Subject: Pliers for lock rings without eyes

Hello,

We supply garages and gearbox rebuilders. Their mechanics fight with external lock rings that have no eyes, on gearbox, axle and brake shafts. Ordinary pliers slip off the ring ends. We need hand pliers that go into the ring's gap and spread it when squeezed. They must shut by themselves when released.

The rings are 0.8 to 1.2 mm thick, with ends 1 to 4.5 mm wide. Some stand free on the shaft; others lie flat against a gear, so nothing can reach behind them. The smallest gap is 8 mm, and the ends must be spread to 30 mm apart. The stiffest rings push back with 500 N on each tip, and one hand must manage that with no more than 300 N. The tips must stay close to parallel: neither may turn more than 5 degrees over the stroke, or the ring walks off.

A strong mechanic will squeeze with 300 N at any opening, and also against the end of travel. Nothing may stay bent. Count on 50,000 strokes. Squeezed empty, the tool should take less than 10 N.

It has to fit our tool trays and tight housings: at most 280 mm long, 140 mm across the grips at rest, 18 mm thick at the head, and 320 g. Each hand grip should be soft and at least 90 mm long. The tool lives in oily workshops and gets wiped with an oily rag, nothing better.

We expect to sell 20,000 a year at a middle price. Our maker is a press and heat-treatment shop. They cannot grind holes once the steel is hard, and they will not file parts to fit at assembly.

Regards,
Purchasing, workshop tools

**Design reasoning**

Positions are in millimetres from the centre pivot, with x toward the tips and the tips shut.

**1. What the ring asks of the linkage**

Each tip must move at least 11 mm (from an 8 mm gap to 30 mm), turn less than 5° and push with 500 N from a 300 N squeeze.

A plain pair of levers on one pivot cannot do this. To move 11 mm within 5°, a tip must lie 11 / sin 5° = 126 mm ahead of the pivot. In a 280 mm tool that leaves 154 mm behind it, and the middle of a 90 mm grip lies at best 109 mm back. Then 300 N gives 300 × 109 / 126 = 260 N, about half of what is needed.

So the jaws become separate pieces, carried by the handles at two points:

- The handles do not cross, so squeezing drives their forward ends apart. Each end carries a jaw on a rivet at x 44.5, y 8.
- A 15 mm link ties the jaw's tail to the opposite handle, 30 mm behind the centre. It lifts the tail while the nose rises.

The nose rises faster than the tail, by 44.5 against 30, over 75 mm between rivets. The jaw therefore turns at only 0.19 of the handle's rate at first, and 2.7° over the stroke. Equal arms would hold it almost parallel, but would put the links and tails 15 mm further back. I accept the 2.7°.

**2. Leverage and stroke**

With the tips shut, the middle of the grip is 110 mm behind the centre. A tip moves 44.5 + 0.19 × 49 = 54 mm per radian of handle, so 300 N gives 300 × 110 / 54 = 610 N. Wide open the figures are 118 and 48, which gives 740 N. I size the parts for 740 N, which the program rounds up to 750.

Each handle turns 16.25°. This opens the tips from 6.4 to 35.2 mm over their ends, which I rate at 35 mm. The grips slope 15° at rest, span 125.5 mm and finish nearly parallel.

**3. Tips that push in one line**

The handles and jaws are 4 mm plates in two layers, so the bare jaws would lie in different layers. Their forces would be 4.1 mm apart and would twist the ring with 740 × 4.1 = 3,000 N·mm. A solid 8 mm jaw cures that, but half its thickness must then be milled away along the whole bow, 40,000 times a year. I braze a short 4 mm pad to each nose instead. Both tips are then 8 mm deep and meet face to face.

**4. Holding a ring end without eyes**

- For rings against a gear, a notch in the tip's outer face is open to the end. Its flat floor is 3 × 3 mm. Unloaded, the floor falls away from the end by 2° with the tips shut and 4.7° wide open. I estimate that full load takes back about 2°, so the ring's tension draws it onto the tip once the jaws have opened.
- For rings that stand free, a groove 0.4 mm deep crosses the face 6.5 mm from the end. A hollow in its middle centres a pointed end.

At the groove the tip is 3.1 mm high and 8 mm deep, so bending is 740 × 6.5 / 12.8 = 375 MPa, before the hollow is counted. Were the tip as low as the hollow right across, 2.8 mm, it would be 460. The hardened steel yields at about 1,300.

**5. Four thin layers in the head**

One link lies outside each plate. Links on both sides of each plate would add two more strips between the halves and take the head past 18 mm. Two plates, two links, heads and play make 15.6 mm.

The halves slide over each other where the link rivets end, so those tails are set 0.2 mm below the face in countersinks.

At full load a jaw rivet carries the tip force plus the link's 480 N, or 1,220 N. The centre rivet carries 300 + 1,220 + 480 = 2,000 N. Its 5.4 mm shoulder runs 2.5 mm into the rear handle. At the joint it bends with 2,000 × 2.1 / 15.5 = 270 MPa; I estimate 305 at the peak inside the seat, against a yield of about 420. If only the 4.4 mm tail entered the plate, the stress would be 500 MPa.

**6. Plates**

All plates are C45. The worst section of a handle is at the centre hole: about 50,000 N·mm on a 12.4 mm wide eye, or 530 MPa, against a yield of about 1,200 at 44 HRC. Plate of 5 mm would lower that, but the plates already make up about 240 g of 275 g, and 60 g more would break the mass limit.

**7. Return and stops**

A torsion spring of 2 mm wire lies between the grips, hooked into both handles. I estimate 5 N at its ends at rest and 16 N wide open, which is 1.9 and 6.1 N at the grip.

The shut tips are one stop. At full squeeze a tooth on each jaw's tail lands flat on a lug of the handle. Without that stop the grips would crush the coil, which has about 1.6 mm left on each side.

**8. Making**

- **Handles:** blanked in one die for both, joggled so that the grips share a plane, drilled in a jig, hardened to 44 HRC. Only the centre hole differs. Pivot holes are reamed before hardening and keep 0.1 mm of play, since they cannot be ground.
- **Jaws and pads:** blanked with a wide tip, because the finished 3.2 mm is narrower than the plate is thick. They are dowelled, copper-brazed, milled together, hardened to 46 HRC and ground where the tips meet. Brazing comes first, as its heat would undo the hardening.
- **Links:** pierced and blanked in one stroke from 2 mm strip, then hardened.
- **Rivets:** cold headed from 23MnB4 and left soft for setting.
- **Spring:** headed, coiled and bent from wire, then blackened.
- **Grips:** soft PVC moulded over the dry tang and through two holes in it. Oil goes on the steel afterwards.
- **Bought:** four ISO 2338 dowels, 2 × 4.

Heading, coiling, moulding and milling go beyond press work and heat treatment. The maker must still say which of them to buy in.

**9. Assembly**

1. Mould a grip on each handle.
2. Join each handle to its jaw with a link and two link rivets. Their tails cannot be reached later.
3. Lay the halves together, inner faces touching.
4. Set the centre rivet, then the jaw rivets, one from each side.
5. Spring the wire's legs into their holes. Oil and work the joints.

Rivet shoulders set 0.15 mm of end play, so nothing is filed to fit.

**10. Check against the brief**

| Target | Verdict |
|---|---|
| Enter an 8 mm gap | Met: 6.4 mm at the end, 7.1 behind the groove |
| Spread to 30 mm | Met unloaded: 33.5 mm at the lowest point of the notch floors. Under 500 N play takes about 0.6 and bending some more, for which 2.9 is left. Bending is to be worked out and the loaded spread tested |
| 500 N per tip from 300 N | Met by calculation: 610 N shut, 740 open, before friction |
| Tip turn 5° | Met unloaded: 2.7°. Bending turns the tip back by an estimated 2° at full load, so the turn with play and load is to be measured |
| 300 N without permanent set | Met by calculation for a ring load: handle 530 of 1,200 MPa, centre rivet 305 of 420; the stop, at about 1,580 N per lug, to be worked out for stress and tested |
| 50,000 strokes | To be tested; I estimate 100,000 for the spring |
| Shuts itself, under 10 N empty | Met by calculation: 1.9 to 6.1 N, without the joints' friction; the last of the return to be tried on oiled joints |
| 280 mm long, 140 across, 18 thick | Met: 253.8, 125.5 and 15.6 mm |
| 320 g | Met: 275 g |
| Soft grip of 90 mm | Met: 104 mm |
| Rings 0.8 to 1.2 mm thick, free or against a gear | Seats provided; holding to be tested with sample rings |
| Ring ends 1 to 4.5 mm wide | The groove crosses the whole tip and takes them all. The notch begins 1.4 mm from the tip's side, so low on the shaft a 1 mm end can miss it and a wider one catch on its rim; it must be widened to that side |
| Oily workshop | Not shown for the grips: oil draws the plasticiser out of ordinary soft PVC, so an oil-resistant grade must be specified |
| Middle price | Not costed; parts and tools to be priced for 20,000 a year |

Weak spots that stay open:

- The grips close to about 13 mm apart at their ends, well under a comfortable closed span. The 140 mm allowed across the grips would leave room for about 14 mm more, but at rest their middles already span 102 mm. Grip spacing and handle travel must be settled in hand trials before release.
- With the scatter of plate and shoulder, end play may reach 0.25 mm. Both need tolerances that keep the tips in line.
- The spring's ends are held only by its own push and a 0.4 mm overlap, so their seating needs a test.
- Only an oil film keeps rust away. If a rust test shows that the oily rag is not enough, the plates need a finish, such as the spring's blackening.

design.py (build123d, millimetres) builds the pieces and their assembly, and ends with product, the parts list, where each made piece names the folder of its shop programs. Its other words: bodies: what moves as one, the first standing still; joins: how the copies of a body hold; joints: a tree, each at 0 in the pose drawn; flexible: thin and springy; stops: copies that meet at the end of a range; loops: pins that close a linkage; springs: their two ends; order: each copy with the way it comes from, and how far; show: about six seconds of the product at work; stands: false if it is held, hung or bolted down; yearly: how many are made in a year; spec: the ratings, loads, sizes and flows of such a product.

FILE: design.py
"""Compound lock ring pliers: two like halves, one turned over about the long axis X."""

from math import cos, radians, sin, tan

from build123d import *


def step(start, length, angle):
    """The place that lies length away from start, at that angle to X."""
    return (start[0] + length * cos(radians(angle)), start[1] + length * sin(radians(angle)))


# Layers
PLATE = 4  # handles, jaws and nose pads
LINK_T = 2
GAP = 0.075  # on each side of a plate that turns

# Pins of the front half, tips shut; the centre rivet is the origin
JAW_PIN = (44.5, 8)
NOSE_PIN = (JAW_PIN[0], -JAW_PIN[1])  # where the handle carries the other half's jaw
HEEL_PIN = (-30, -11)  # link on handle
LINK_PITCH, LINK_ANGLE, LINK_W = 15, 92, 10.2
TAIL_PIN = step(HEEL_PIN, LINK_PITCH, LINK_ANGLE)  # link on jaw
SPRING_PIN, SPRING_HOLE = (-41, -19.5), 2.9
SQUEEZE = 32.5  # degrees to the steel stop; the tips then span the rated 35, and the grips clear the spring's coil

# Rivets: a shoulder for the plate that turns, a thinner tail for the plate that anchors
CENTRE_HOLE, CENTRE_TAIL = 5.5, 4.4
JAW_HOLE, JAW_TAIL = 5, 4
LINK_HOLE, LINK_TAIL = 4, 3
PLAY = 0.1  # off the shoulder's diameter
SEAT = 2.5  # a pivot's shoulder runs so far into the anchor plate, past its greatest bending; the floor sets the end play
SINK_D, SUNK = 5.4, 0.2  # 90 degree countersink, and how far a link rivet's tail ends below its mouth
CENTRE_HEAD, JAW_HEAD, LINK_HEAD = 6.8, 6.4, 6
HEAD_H, HEAD_RIM = 1.6, 0.5
SHOULDER_L = PLATE + 2 * GAP + SEAT
CENTRE_RIVET = (CENTRE_HEAD, CENTRE_HOLE - PLAY, SHOULDER_L, CENTRE_TAIL, PLATE - SEAT)  # head, shoulder d and length, tail d and length
JAW_RIVET = (JAW_HEAD, JAW_HOLE - PLAY, SHOULDER_L, JAW_TAIL, PLATE - SEAT)
LINK_RIVET = (LINK_HEAD, LINK_HOLE - PLAY, LINK_T + 2 * GAP, LINK_TAIL, PLATE - SUNK)

# Handle and grip; outlines are lists of corners (x, y, radius)
GRIP_END, GRIP_ANGLE = (-155, -57.5), 15  # centre of the round end
GRIP_L, GRIP_WALL, GRIP_LIP = 98.5, 1.25, 0.6  # length from there to the mouth
GRIP_T, GRIP_R = 7, 2.6
TANG_L, TANG_W, TANG_R = 104, 8, 3.9
TANG_IN, TANG_OUT = (step(step(GRIP_END, -TANG_W / 2, GRIP_ANGLE), TANG_W / 2, GRIP_ANGLE + turn) for turn in (90, -90))
KEY_X, KEY_D = (25, 75), 3  # holes along the tang that the grip fills
STAY_X, STAY_Y, STAY_D = (8, 50), 2.5, 2  # holes in the inner edge, down to STAY_Y, for the pins that steady the tang in the mould
JOGGLE = (PLATE + GAP) / 2  # brings both grips into one plane
JOGGLE_X, JOGGLE_ANGLE, JOGGLE_R = 115.5, 12, 10  # crease, along the grip from its round end; slope; radius at mid-thickness
LUG = [(-26, -5.2, 2), (-31.7, -5.2, 2), (-36.3, -1, 1.2), (-36.3, -9, 2)]  # under the link: a notch, and the lug that stops the jaw's tooth
HANDLE = [
    (*TANG_IN, TANG_R), (*TANG_OUT, TANG_R),  # end, inside the grip
    (*step(TANG_OUT, TANG_L, GRIP_ANGLE), 65), (-29.5, -17, 50), (0.5, -3, 57),  # outer edge
    (49.5, -15, 5), (52, -5, 5),  # eye of the jaw rivet
    (2, 11.5, 73), (-25.1, -0.8, 1), *LUG, (-56, -26.5, 62),  # inner edge
]

# Jaw and nose pad
TIP_X, TIP_W, TIP_R = 93.5, 3.2, 0.5
LAND_X = 87  # the tips meet from here on
NECK, NECK_R, SHOULDER = (84.5, 3.6), 8, (75, 7)
LAND = [(LAND_X, 0, 0), (TIP_X, 0, TIP_R)]
TIP = [(TIP_X, TIP_W, 0), (*NECK, NECK_R)]
TOOTH = [(-30.9, -0.5, 1.5), (-27.1, -7.5, 1.5), (-25.9, 1.5, 1.5)]  # under the link: its rear flank lands flat on the handle's lug
JAW = [
    (*SHOULDER, 0), (56.5, 9.5, 90), (1.5, 32, 84),  # outer edge
    (-41, 9.5, 6.8), (-35.8, -0.5, 5.5), *TOOTH,  # tail
    (-1, 14.3, 63), (44.5, 0.7, 70),  # inner edge
]
PAD_X, PAD_Y, PAD_R = 51.5, 0.6, 1
PAD_SHOULDER = tuple(a + 0.45 * (b - a) for a, b in zip(SHOULDER, NECK))  # part way down the jaw's ramp
PAD = [(*PAD_SHOULDER, 0), (63, 7.3, 80), (PAD_X, 10, PAD_R), (PAD_X, PAD_Y, PAD_R)]
BEVEL, BEVEL_END, BEVEL_R = 1.5, 84, 2  # along the pad's rear end and inner edge, running out at the land
BEVEL_CUT = BEVEL + 0.2  # runs on past the pad's edge
BEVEL_RIM = [(PAD_X + BEVEL, 12), (PAD_X + BEVEL, PAD_Y + BEVEL), (BEVEL_END, BEVEL), (2 * LAND_X - BEVEL_END, -BEVEL)]
DOWELS = [(57, 4.5), (72, 3.5)]  # place the pad on the jaw for brazing
DOWEL_D, DOWEL_L, DOWEL_HOLE, DOWEL_DEPTH = 2, 4, 2.05, 2.2
NOTCH_L, NOTCH_W, NOTCH_DEPTH = 3, 3, 0.6  # flat floor in the tip's outer face, open to the end for a ring that lies against a gear
NOTCH_RAKE = 2  # the floor falls away from the end, so that the ring's tension draws it onto the tip
NOTCH = (TIP_X, TIP_W - NOTCH_DEPTH)
GROOVE_X = 87  # across the tip's outer face, behind the notch, for a ring that stands free
GROOVE_R, GROOVE_DEPTH, HOLLOW_DEPTH = 1.25, 0.4, 0.7  # a hollow in the groove centres a pointed ring end
TIP_SLOPE = (NECK[1] - TIP_W) / (TIP_X - NECK[0])
GROOVE, HOLLOW = ((GROOVE_X, TIP_W + TIP_SLOPE * (TIP_X - GROOVE_X) - depth) for depth in (GROOVE_DEPTH, HOLLOW_DEPTH))

# Spring
WIRE, WIRE_BEND = 2, 4
COIL_X, COIL_R = -86, 5.3
TURNS, COIL_PITCH = 3.5, 2.2
LEG_L, LEG_LEAN = 27.5, 1.5
BUTTON_D, BUTTON_H = 2.8, 0.8  # headed end: it passes the hole, and the spring's push sets it over the rim
HOOK_Z = PLATE + 1.5 * GAP + BUTTON_H  # the wire's ends, from the plane between the halves
LEG_Z = TURNS * COIL_PITCH / 2
LEG_ROOT = step((COIL_X, 0), COIL_R, 90 - LEG_LEAN)
KINK = step(LEG_ROOT, LEG_L, -LEG_LEAN)
HOOK = (SPRING_PIN[0], -SPRING_PIN[1] + (SPRING_HOLE - WIRE) / 2)  # bears on the outer side of its hole

GRIP_PLACE = Pos(*GRIP_END, PLATE / 2 - JOGGLE) * Rot(Z=GRIP_ANGLE)
MID = HEAD_H + LINK_T + PLATE + 2.5 * GAP  # height of the plane between the halves


def outline(corners):
    """A face in the XY plane from its corners (x, y, radius)."""
    with BuildSketch() as sketch:
        with BuildLine():
            FilletPolyline([c[:2] for c in corners], radius=[c[2] for c in corners], close=True)
        make_face()
    return sketch.face()


def joggled_plate():
    """A plate larger than the handle."""
    foot = JOGGLE_X - JOGGLE / tan(radians(JOGGLE_ANGLE))
    with BuildPart() as plate:
        with BuildSketch(Plane.XZ):
            with BuildLine():
                FilletPolyline((-30, 0), (foot, 0), (JOGGLE_X, JOGGLE), (240, JOGGLE), radius=JOGGLE_R)
                offset(amount=PLATE / 2)
            make_face()
        extrude(amount=50, both=True)
    return GRIP_PLACE * plate.part


def stay_holes():
    """In the tang's inner edge and through the grip, as the grip sees them."""
    with BuildPart() as holes:
        with BuildSketch(Plane.XZ.offset(-STAY_Y)):
            with Locations([(x, 0) for x in STAY_X]):
                Circle(STAY_D / 2)
        extrude(amount=-TANG_W / 2)
    return holes.part


def lever():
    """Both handles, but for the centre hole. Inner face of the forward part on z = 0."""
    with BuildPart() as body:
        extrude(outline(HANDLE), 2 * PLATE, both=True)
        add(joggled_plate(), mode=Mode.INTERSECT)
        with Locations(Pos(NOSE_PIN) * Rot(X=180)):
            CounterBoreHole(JAW_TAIL / 2, (JAW_HOLE - PLAY) / 2, SEAT)
        with Locations(Pos(HEEL_PIN) * Rot(X=180)):
            CounterSinkHole(LINK_TAIL / 2, SINK_D / 2, counter_sink_angle=90)
        with Locations(SPRING_PIN):
            Hole(SPRING_HOLE / 2)
        with Locations([GRIP_PLACE * Pos(X=x) for x in KEY_X]):
            Hole(KEY_D / 2)
        add(GRIP_PLACE * stay_holes(), mode=Mode.SUBTRACT)
    return body.part


def make_handle():
    """Turns on the centre rivet."""
    with BuildPart() as handle:
        add(lever())
        Hole(CENTRE_HOLE / 2)
    return handle.part


def make_rear_handle():
    """Anchors the centre rivet."""
    with BuildPart() as handle:
        add(lever())
        with Locations(Rot(X=180)):
            CounterBoreHole(CENTRE_TAIL / 2, (CENTRE_HOLE - PLAY) / 2, SEAT)
    return handle.part


def tang():
    """The handle's outline as the grip sees it: origin in the round end, X along the grip."""
    return (Pos(GRIP_END) * Rot(Z=GRIP_ANGLE)).inverse() * outline(HANDLE)


def grip_body():
    """The grip's outside: an even coat round the handle, as far as the mouth."""
    with BuildPart() as body:
        with BuildSketch():
            add(tang())
            offset(amount=GRIP_WALL)
        extrude(amount=GRIP_T / 2, both=True)
        fillet(body.edges().filter_by(Plane.XY), GRIP_R)
        split(bisect_by=Plane.YZ.offset(GRIP_L), keep=Keep.BOTTOM)
        fillet(body.faces().sort_by(Axis.X)[-1].edges(), GRIP_LIP)
    return body.part


def make_grip():
    with BuildPart() as grip:
        add(grip_body())
        with BuildSketch():
            add(tang())
            with Locations([(x, 0) for x in KEY_X]):
                Circle(KEY_D / 2, mode=Mode.SUBTRACT)
        extrude(amount=PLATE / 2, both=True, mode=Mode.SUBTRACT)
        add(stay_holes(), mode=Mode.SUBTRACT)
    return grip.part


def nose_cuts():
    """What jaw and nose pad share, about their seam on z = 0: notch, groove, hollow and dowel holes."""
    with BuildPart() as cuts:
        with Locations(Pos(NOTCH) * Rot(Z=NOTCH_RAKE)):
            Box(2 * (NOTCH_L + GROOVE_R), TIP_W, NOTCH_W + 2 * GROOVE_R, align=(Align.CENTER, Align.MIN, Align.CENTER))
        fillet(cuts.edges(), GROOVE_R)
        with Locations((GROOVE[0], GROOVE[1] + GROOVE_R)):
            Cylinder(GROOVE_R, 3 * PLATE)
        with Locations((HOLLOW[0], HOLLOW[1] + GROOVE_R)):
            Sphere(GROOVE_R)
        with Locations(DOWELS):
            Cylinder(DOWEL_HOLE / 2, 2 * DOWEL_DEPTH)
    return cuts.part


def make_jaw():
    """Inner face on z = 0."""
    with BuildPart() as jaw:
        extrude(outline(LAND + TIP + JAW), PLATE)
        with Locations(JAW_PIN):
            Hole(JAW_HOLE / 2)
        with Locations(Pos(TAIL_PIN) * Rot(X=180)):
            CounterSinkHole(LINK_TAIL / 2, SINK_D / 2, counter_sink_angle=90)
        add(nose_cuts(), mode=Mode.SUBTRACT)
    return jaw.part


def make_nose_pad():
    """Lies under the jaw's inner face and fills the other layer, so that the tips push in one line."""
    with BuildPart() as pad:
        extrude(outline(LAND + TIP + PAD), -PLATE)
        with BuildLine(Plane.XY.offset(-PLATE)) as rim:
            FilletPolyline(BEVEL_RIM, radius=(0, BEVEL_R))
        with BuildSketch(Plane((*BEVEL_RIM[0], -PLATE), x_dir=(1, 0, 0), z_dir=(0, -1, 0))):
            Polygon((0, 0), (-BEVEL_CUT, BEVEL_CUT), (-BEVEL_CUT, 0), align=None)
        sweep(path=rim.wire(), transition=Transition.RIGHT, mode=Mode.SUBTRACT)
        add(nose_cuts(), mode=Mode.SUBTRACT)
    return pad.part


def make_dowel():
    with BuildPart() as dowel:
        Cylinder(DOWEL_D / 2, DOWEL_L, align=(Align.CENTER, Align.CENTER, Align.MIN))
        chamfer(dowel.edges().filter_by(GeomType.CIRCLE), DOWEL_D / 10)
    return dowel.part


def make_link():
    with BuildPart() as link:
        with BuildSketch():
            SlotCenterToCenter(LINK_PITCH, LINK_W)
            with GridLocations(LINK_PITCH, 0, 2, 1):
                Circle(LINK_HOLE / 2, mode=Mode.SUBTRACT)
        extrude(amount=LINK_T)
    return link.part


def dome(d):
    """A rivet's head, standing on z = 0."""
    with BuildPart() as head:
        with BuildSketch(Plane.XZ):
            with BuildLine():
                Polyline((0, HEAD_H), (0, 0), (d / 2, 0), (d / 2, HEAD_RIM))
                TangentArc((0, HEAD_H), (d / 2, HEAD_RIM), tangent=(1, 0))
            make_face()
        revolve(axis=Axis.Z)
    return head.part


def rivet(head_d, shoulder_d, shoulder, tail_d, tail):
    """Head above z = 0, shoulder and tail below."""
    down = (Align.CENTER, Align.CENTER, Align.MAX)
    with BuildPart() as body:
        add(dome(head_d))
        Cylinder(shoulder_d / 2, shoulder, align=down)
        Cylinder(tail_d / 2, shoulder + tail, align=down)
    return body.part


def domed_rivet(head_d, shoulder_d, shoulder, tail_d, tail):
    """Its tail is set to a dome like its head."""
    with BuildPart() as body:
        add(rivet(head_d, shoulder_d, shoulder, tail_d, tail))
        with Locations(Pos(Z=-shoulder - tail) * Rot(X=180)):
            add(dome(head_d))
    return body.part


def make_centre_rivet():
    return domed_rivet(*CENTRE_RIVET)


def make_jaw_rivet():
    return domed_rivet(*JAW_RIVET)


def make_link_rivet():
    # Set below the face, as the other half slides over its tail
    flare = SINK_D / 2 - SUNK
    with BuildPart() as body:
        add(rivet(*LINK_RIVET))
        with Locations((0, 0, body.part.bounding_box().min.Z)):
            Cone(flare, LINK_TAIL / 2, flare - LINK_TAIL / 2, align=(Align.CENTER, Align.CENTER, Align.MIN))
    return body.part


def spring_leg(side):
    """Corners from the wire's end to the coil: side 1 hooks into the rear handle, -1 into the front one."""
    return [Vector(x, side * y, side * z) for (x, y), z in ((HOOK, -HOOK_Z), (HOOK, LEG_Z), (KINK, LEG_Z), (LEG_ROOT, LEG_Z))]


def make_spring():
    """Squeezing winds it tighter."""
    helix = Helix(COIL_PITCH, 2 * LEG_Z, COIL_R, lefthand=True)
    coil = (Pos(COIL_X, 0, -LEG_Z) * Rot(Z=-90) * helix).edge().trim(0.015, 0.985)
    with BuildPart() as spring:
        with BuildLine() as path:
            add(coil)
            for side, end in ((1, 1), (-1, 0)):
                *_, kink, root = corners = spring_leg(side)
                FilletPolyline(corners, radius=WIRE_BEND)
                Spline(coil @ end, root, tangents=(coil % end * side, (kink - root).normalized()))
        with BuildSketch(Plane((*HOOK, -HOOK_Z))):
            Circle(WIRE / 2)
        sweep(path=path.wire())
        with Locations([Rot(X=turn) * Pos(*HOOK, BUTTON_H / 2 - HOOK_Z) for turn in (0, 180)]):
            Cylinder(BUTTON_D / 2, BUTTON_H)
    return spring.part


if __name__ == "__main__":
    grip, jaw, nose_pad, dowel, link = make_grip(), make_jaw(), make_nose_pad(), make_dowel(), make_link()
    jaw_rivet, link_rivet = make_jaw_rivet(), make_link_rivet()
    # Front half, then rear half
    halves = [Pos(Z=MID) * Rot(X=turn) * Pos(Z=GAP / 2) for turn in (0, 180)]
    link_place = Pos(*step(HEEL_PIN, LINK_PITCH / 2, LINK_ANGLE), PLATE + GAP) * Rot(Z=LINK_ANGLE)
    assembly = Compound(children=[
        halves[0] * make_handle(),  # Handle-1
        halves[1] * make_rear_handle(),  # Rear handle-1
        *[half * GRIP_PLACE * grip for half in halves],  # Grip
        *[half * jaw for half in halves],  # Jaw
        *[half * nose_pad for half in halves],  # Nose pad
        *[half * Pos(*at, -DOWEL_L / 2) * dowel for half in halves for at in DOWELS],  # Dowel
        *[half * link_place * link for half in halves],  # Link
        *[half * Pos(*pin, PLATE + LINK_T + 2 * GAP) * link_rivet for half in halves for pin in (HEEL_PIN, TAIL_PIN)],  # Link rivet
        *[half * Pos(*JAW_PIN, PLATE + GAP) * jaw_rivet for half in halves],  # Jaw rivet
        halves[0] * Pos(Z=PLATE + GAP) * make_centre_rivet(),  # Centre rivet-1
        Pos(Z=MID) * make_spring(),  # Spring-1
    ])


def front(pin, z=0):
    return [pin[0], pin[1], MID + z]


def rear(pin, z=0):
    return [pin[0], -pin[1], MID - z]


def half_steps(n, handle, outer, inner):
    """A handle and a jaw, tied by their link."""
    along = [*step((0, 0), -1, GRIP_ANGLE * outer[2]), 0]
    return [
        {"group": f"jaw {n}", "steps": [
            {"put": [f"Jaw-{n}"]},
            {"put": [f"Dowel-{2 * n - 1}", f"Dowel-{2 * n}"], "from": inner, "travel": 10},
            {"put": [f"Nose pad-{n}"], "from": inner, "travel": 10}]},
        {"group": f"handle {n}", "steps": [{"put": [handle]}, {"put": [f"Grip-{n}"], "from": along, "travel": 110}]},
        {"group": f"half {n}", "steps": [
            {"put": [f"@handle {n}"]},
            {"put": [f"Link-{n}"], "from": outer, "travel": 10},
            {"put": [f"Link rivet-{2 * n - 1}"], "from": outer, "travel": 15},
            {"put": [f"@jaw {n}"], "from": inner, "travel": 15},
            {"put": [f"Link rivet-{2 * n}"], "from": outer, "travel": 15}]},
    ]


UP, DOWN = [0, 0, 1], [0, 0, -1]
HAND_FORCE, RING_FORCE = 300, 750  # N at mid-grip, and what that gives on each tip when wide open
PLATE_STEEL = {"material": "steel C45", "finish": "steel"}
RIVET_STEEL = {"material": "bolt steel 23MnB4", "finish": "steel", "set": True}
product = {
    "name": "Compound lock ring pliers",
    "yearly": 20000,
    "pieces": {
        "Handle": {"folder": "handle", **PLATE_STEEL},
        "Rear handle": {"folder": "rear_handle", **PLATE_STEEL},
        "Jaw": {"folder": "jaw", **PLATE_STEEL},
        "Nose pad": {"folder": "nose_pad", **PLATE_STEEL},
        "Dowel": {"bought": f"ISO2338 {DOWEL_D}x{DOWEL_L}"},
        "Link": {"folder": "link", **PLATE_STEEL},
        "Centre rivet": {"folder": "centre_rivet", **RIVET_STEEL},
        "Jaw rivet": {"folder": "jaw_rivet", **RIVET_STEEL},
        "Link rivet": {"folder": "link_rivet", **RIVET_STEEL},
        "Spring": {"folder": "spring", "material": "spring steel", "finish": "blackened steel", "flexible": True},  # music wire
        "Grip": {"folder": "grip", "material": "PVC", "finish": "#e0211a plastic"},
    },
    "bodies": {
        "rear handle": ["Rear handle-1", "Grip-2", "Centre rivet-1", "Jaw rivet-1", "Link rivet-3"],
        "front handle": ["Handle-1", "Grip-1", "Jaw rivet-2", "Link rivet-1"],
        "front jaw": ["Jaw-1", "Nose pad-1", "Dowel-1", "Dowel-2", "Link rivet-2"],
        "rear jaw": ["Jaw-2", "Nose pad-2", "Dowel-3", "Dowel-4", "Link rivet-4"],
        "front link": ["Link-1"],
        "rear link": ["Link-2"],
    },
    "joins": [
        ["Nose pad-1", "Jaw-1", "braze"], ["Nose pad-2", "Jaw-2", "braze"],  # with copper, over the whole lap to the tip's end, before hardening
        ["Grip-1", "Handle-1", "overmould"], ["Grip-2", "Rear handle-1", "overmould"],
        ["Centre rivet-1", "Rear handle-1", "stake"],
        ["Jaw rivet-1", "Rear handle-1", "stake"], ["Jaw rivet-2", "Handle-1", "stake"],
        ["Link rivet-1", "Handle-1", "stake"], ["Link rivet-2", "Jaw-1", "stake"],
        ["Link rivet-3", "Rear handle-1", "stake"], ["Link rivet-4", "Jaw-2", "stake"],
    ],
    "joints": [
        {"name": "squeeze", "type": "hinge", "on": "rear handle", "moves": "front handle", "at": front((0, 0)), "axis": DOWN, "range": [0, SQUEEZE]},
        # Jaws and links turn only as the loops drive them, by 14 and 23 degrees
        {"name": "front jaw", "type": "hinge", "on": "rear handle", "moves": "front jaw", "at": front(JAW_PIN), "axis": UP},
        {"name": "rear jaw", "type": "hinge", "on": "front handle", "moves": "rear jaw", "at": rear(JAW_PIN), "axis": UP},
        {"name": "front link", "type": "hinge", "on": "front handle", "moves": "front link", "at": front(HEEL_PIN, PLATE), "axis": UP},
        {"name": "rear link", "type": "hinge", "on": "rear handle", "moves": "rear link", "at": rear(HEEL_PIN, PLATE), "axis": UP},
    ],
    "loops": [
        {"between": ["front link", "front jaw"], "at": front(TAIL_PIN, PLATE), "axis": UP},
        {"between": ["rear link", "rear jaw"], "at": rear(TAIL_PIN, PLATE), "axis": UP},
    ],
    "stops": [
        {"joint": "squeeze", "at": 0, "between": ["Jaw-1", "Nose pad-2"]},
        {"joint": "squeeze", "at": 0, "between": ["Jaw-2", "Nose pad-1"]},
        {"joint": "squeeze", "at": SQUEEZE, "between": ["Jaw-1", "Handle-1"]},
        {"joint": "squeeze", "at": SQUEEZE, "between": ["Jaw-2", "Rear handle-1"]},
    ],
    # The hooks turn in their holes, and come from 40 to 15 apart
    "springs": [{"copy": "Spring-1", "from": ["rear handle", front(HOOK, -PLATE)], "to": ["front handle", rear(HOOK, -PLATE)]}],
    "order": [
        *half_steps(1, "Handle-1", UP, DOWN), *half_steps(2, "Rear handle-1", DOWN, UP),
        {"put": ["@half 2"]},
        {"put": ["@half 1"], "from": UP, "travel": 25},
        {"put": ["Centre rivet-1"], "from": UP, "travel": 20},
        {"put": ["Jaw rivet-1"], "from": UP, "travel": 20},
        {"put": ["Jaw rivet-2"], "from": DOWN, "travel": 20},
        {"put": ["Spring-1"], "from": [-1, 0, 0], "travel": 30},  # its legs are sprung over the handles and into their holes
    ],
    "show": [{"move": {"squeeze": angle}, "seconds": 1.5} for angle in (SQUEEZE, 0, SQUEEZE, 0)],
    "stands": False,  # held in the hand
    "spec": {"size": [254, 125, None], "grams": 275, "loads": [
        {"joint": "squeeze", "newtons": HAND_FORCE},
        {"on": "Jaw-1", "newtons": RING_FORCE, "way": [0, -1, 0], "at": front(NOTCH)},
        {"on": "Jaw-2", "newtons": RING_FORCE, "way": [0, 1, 0], "at": rear(NOTCH)}]},
}
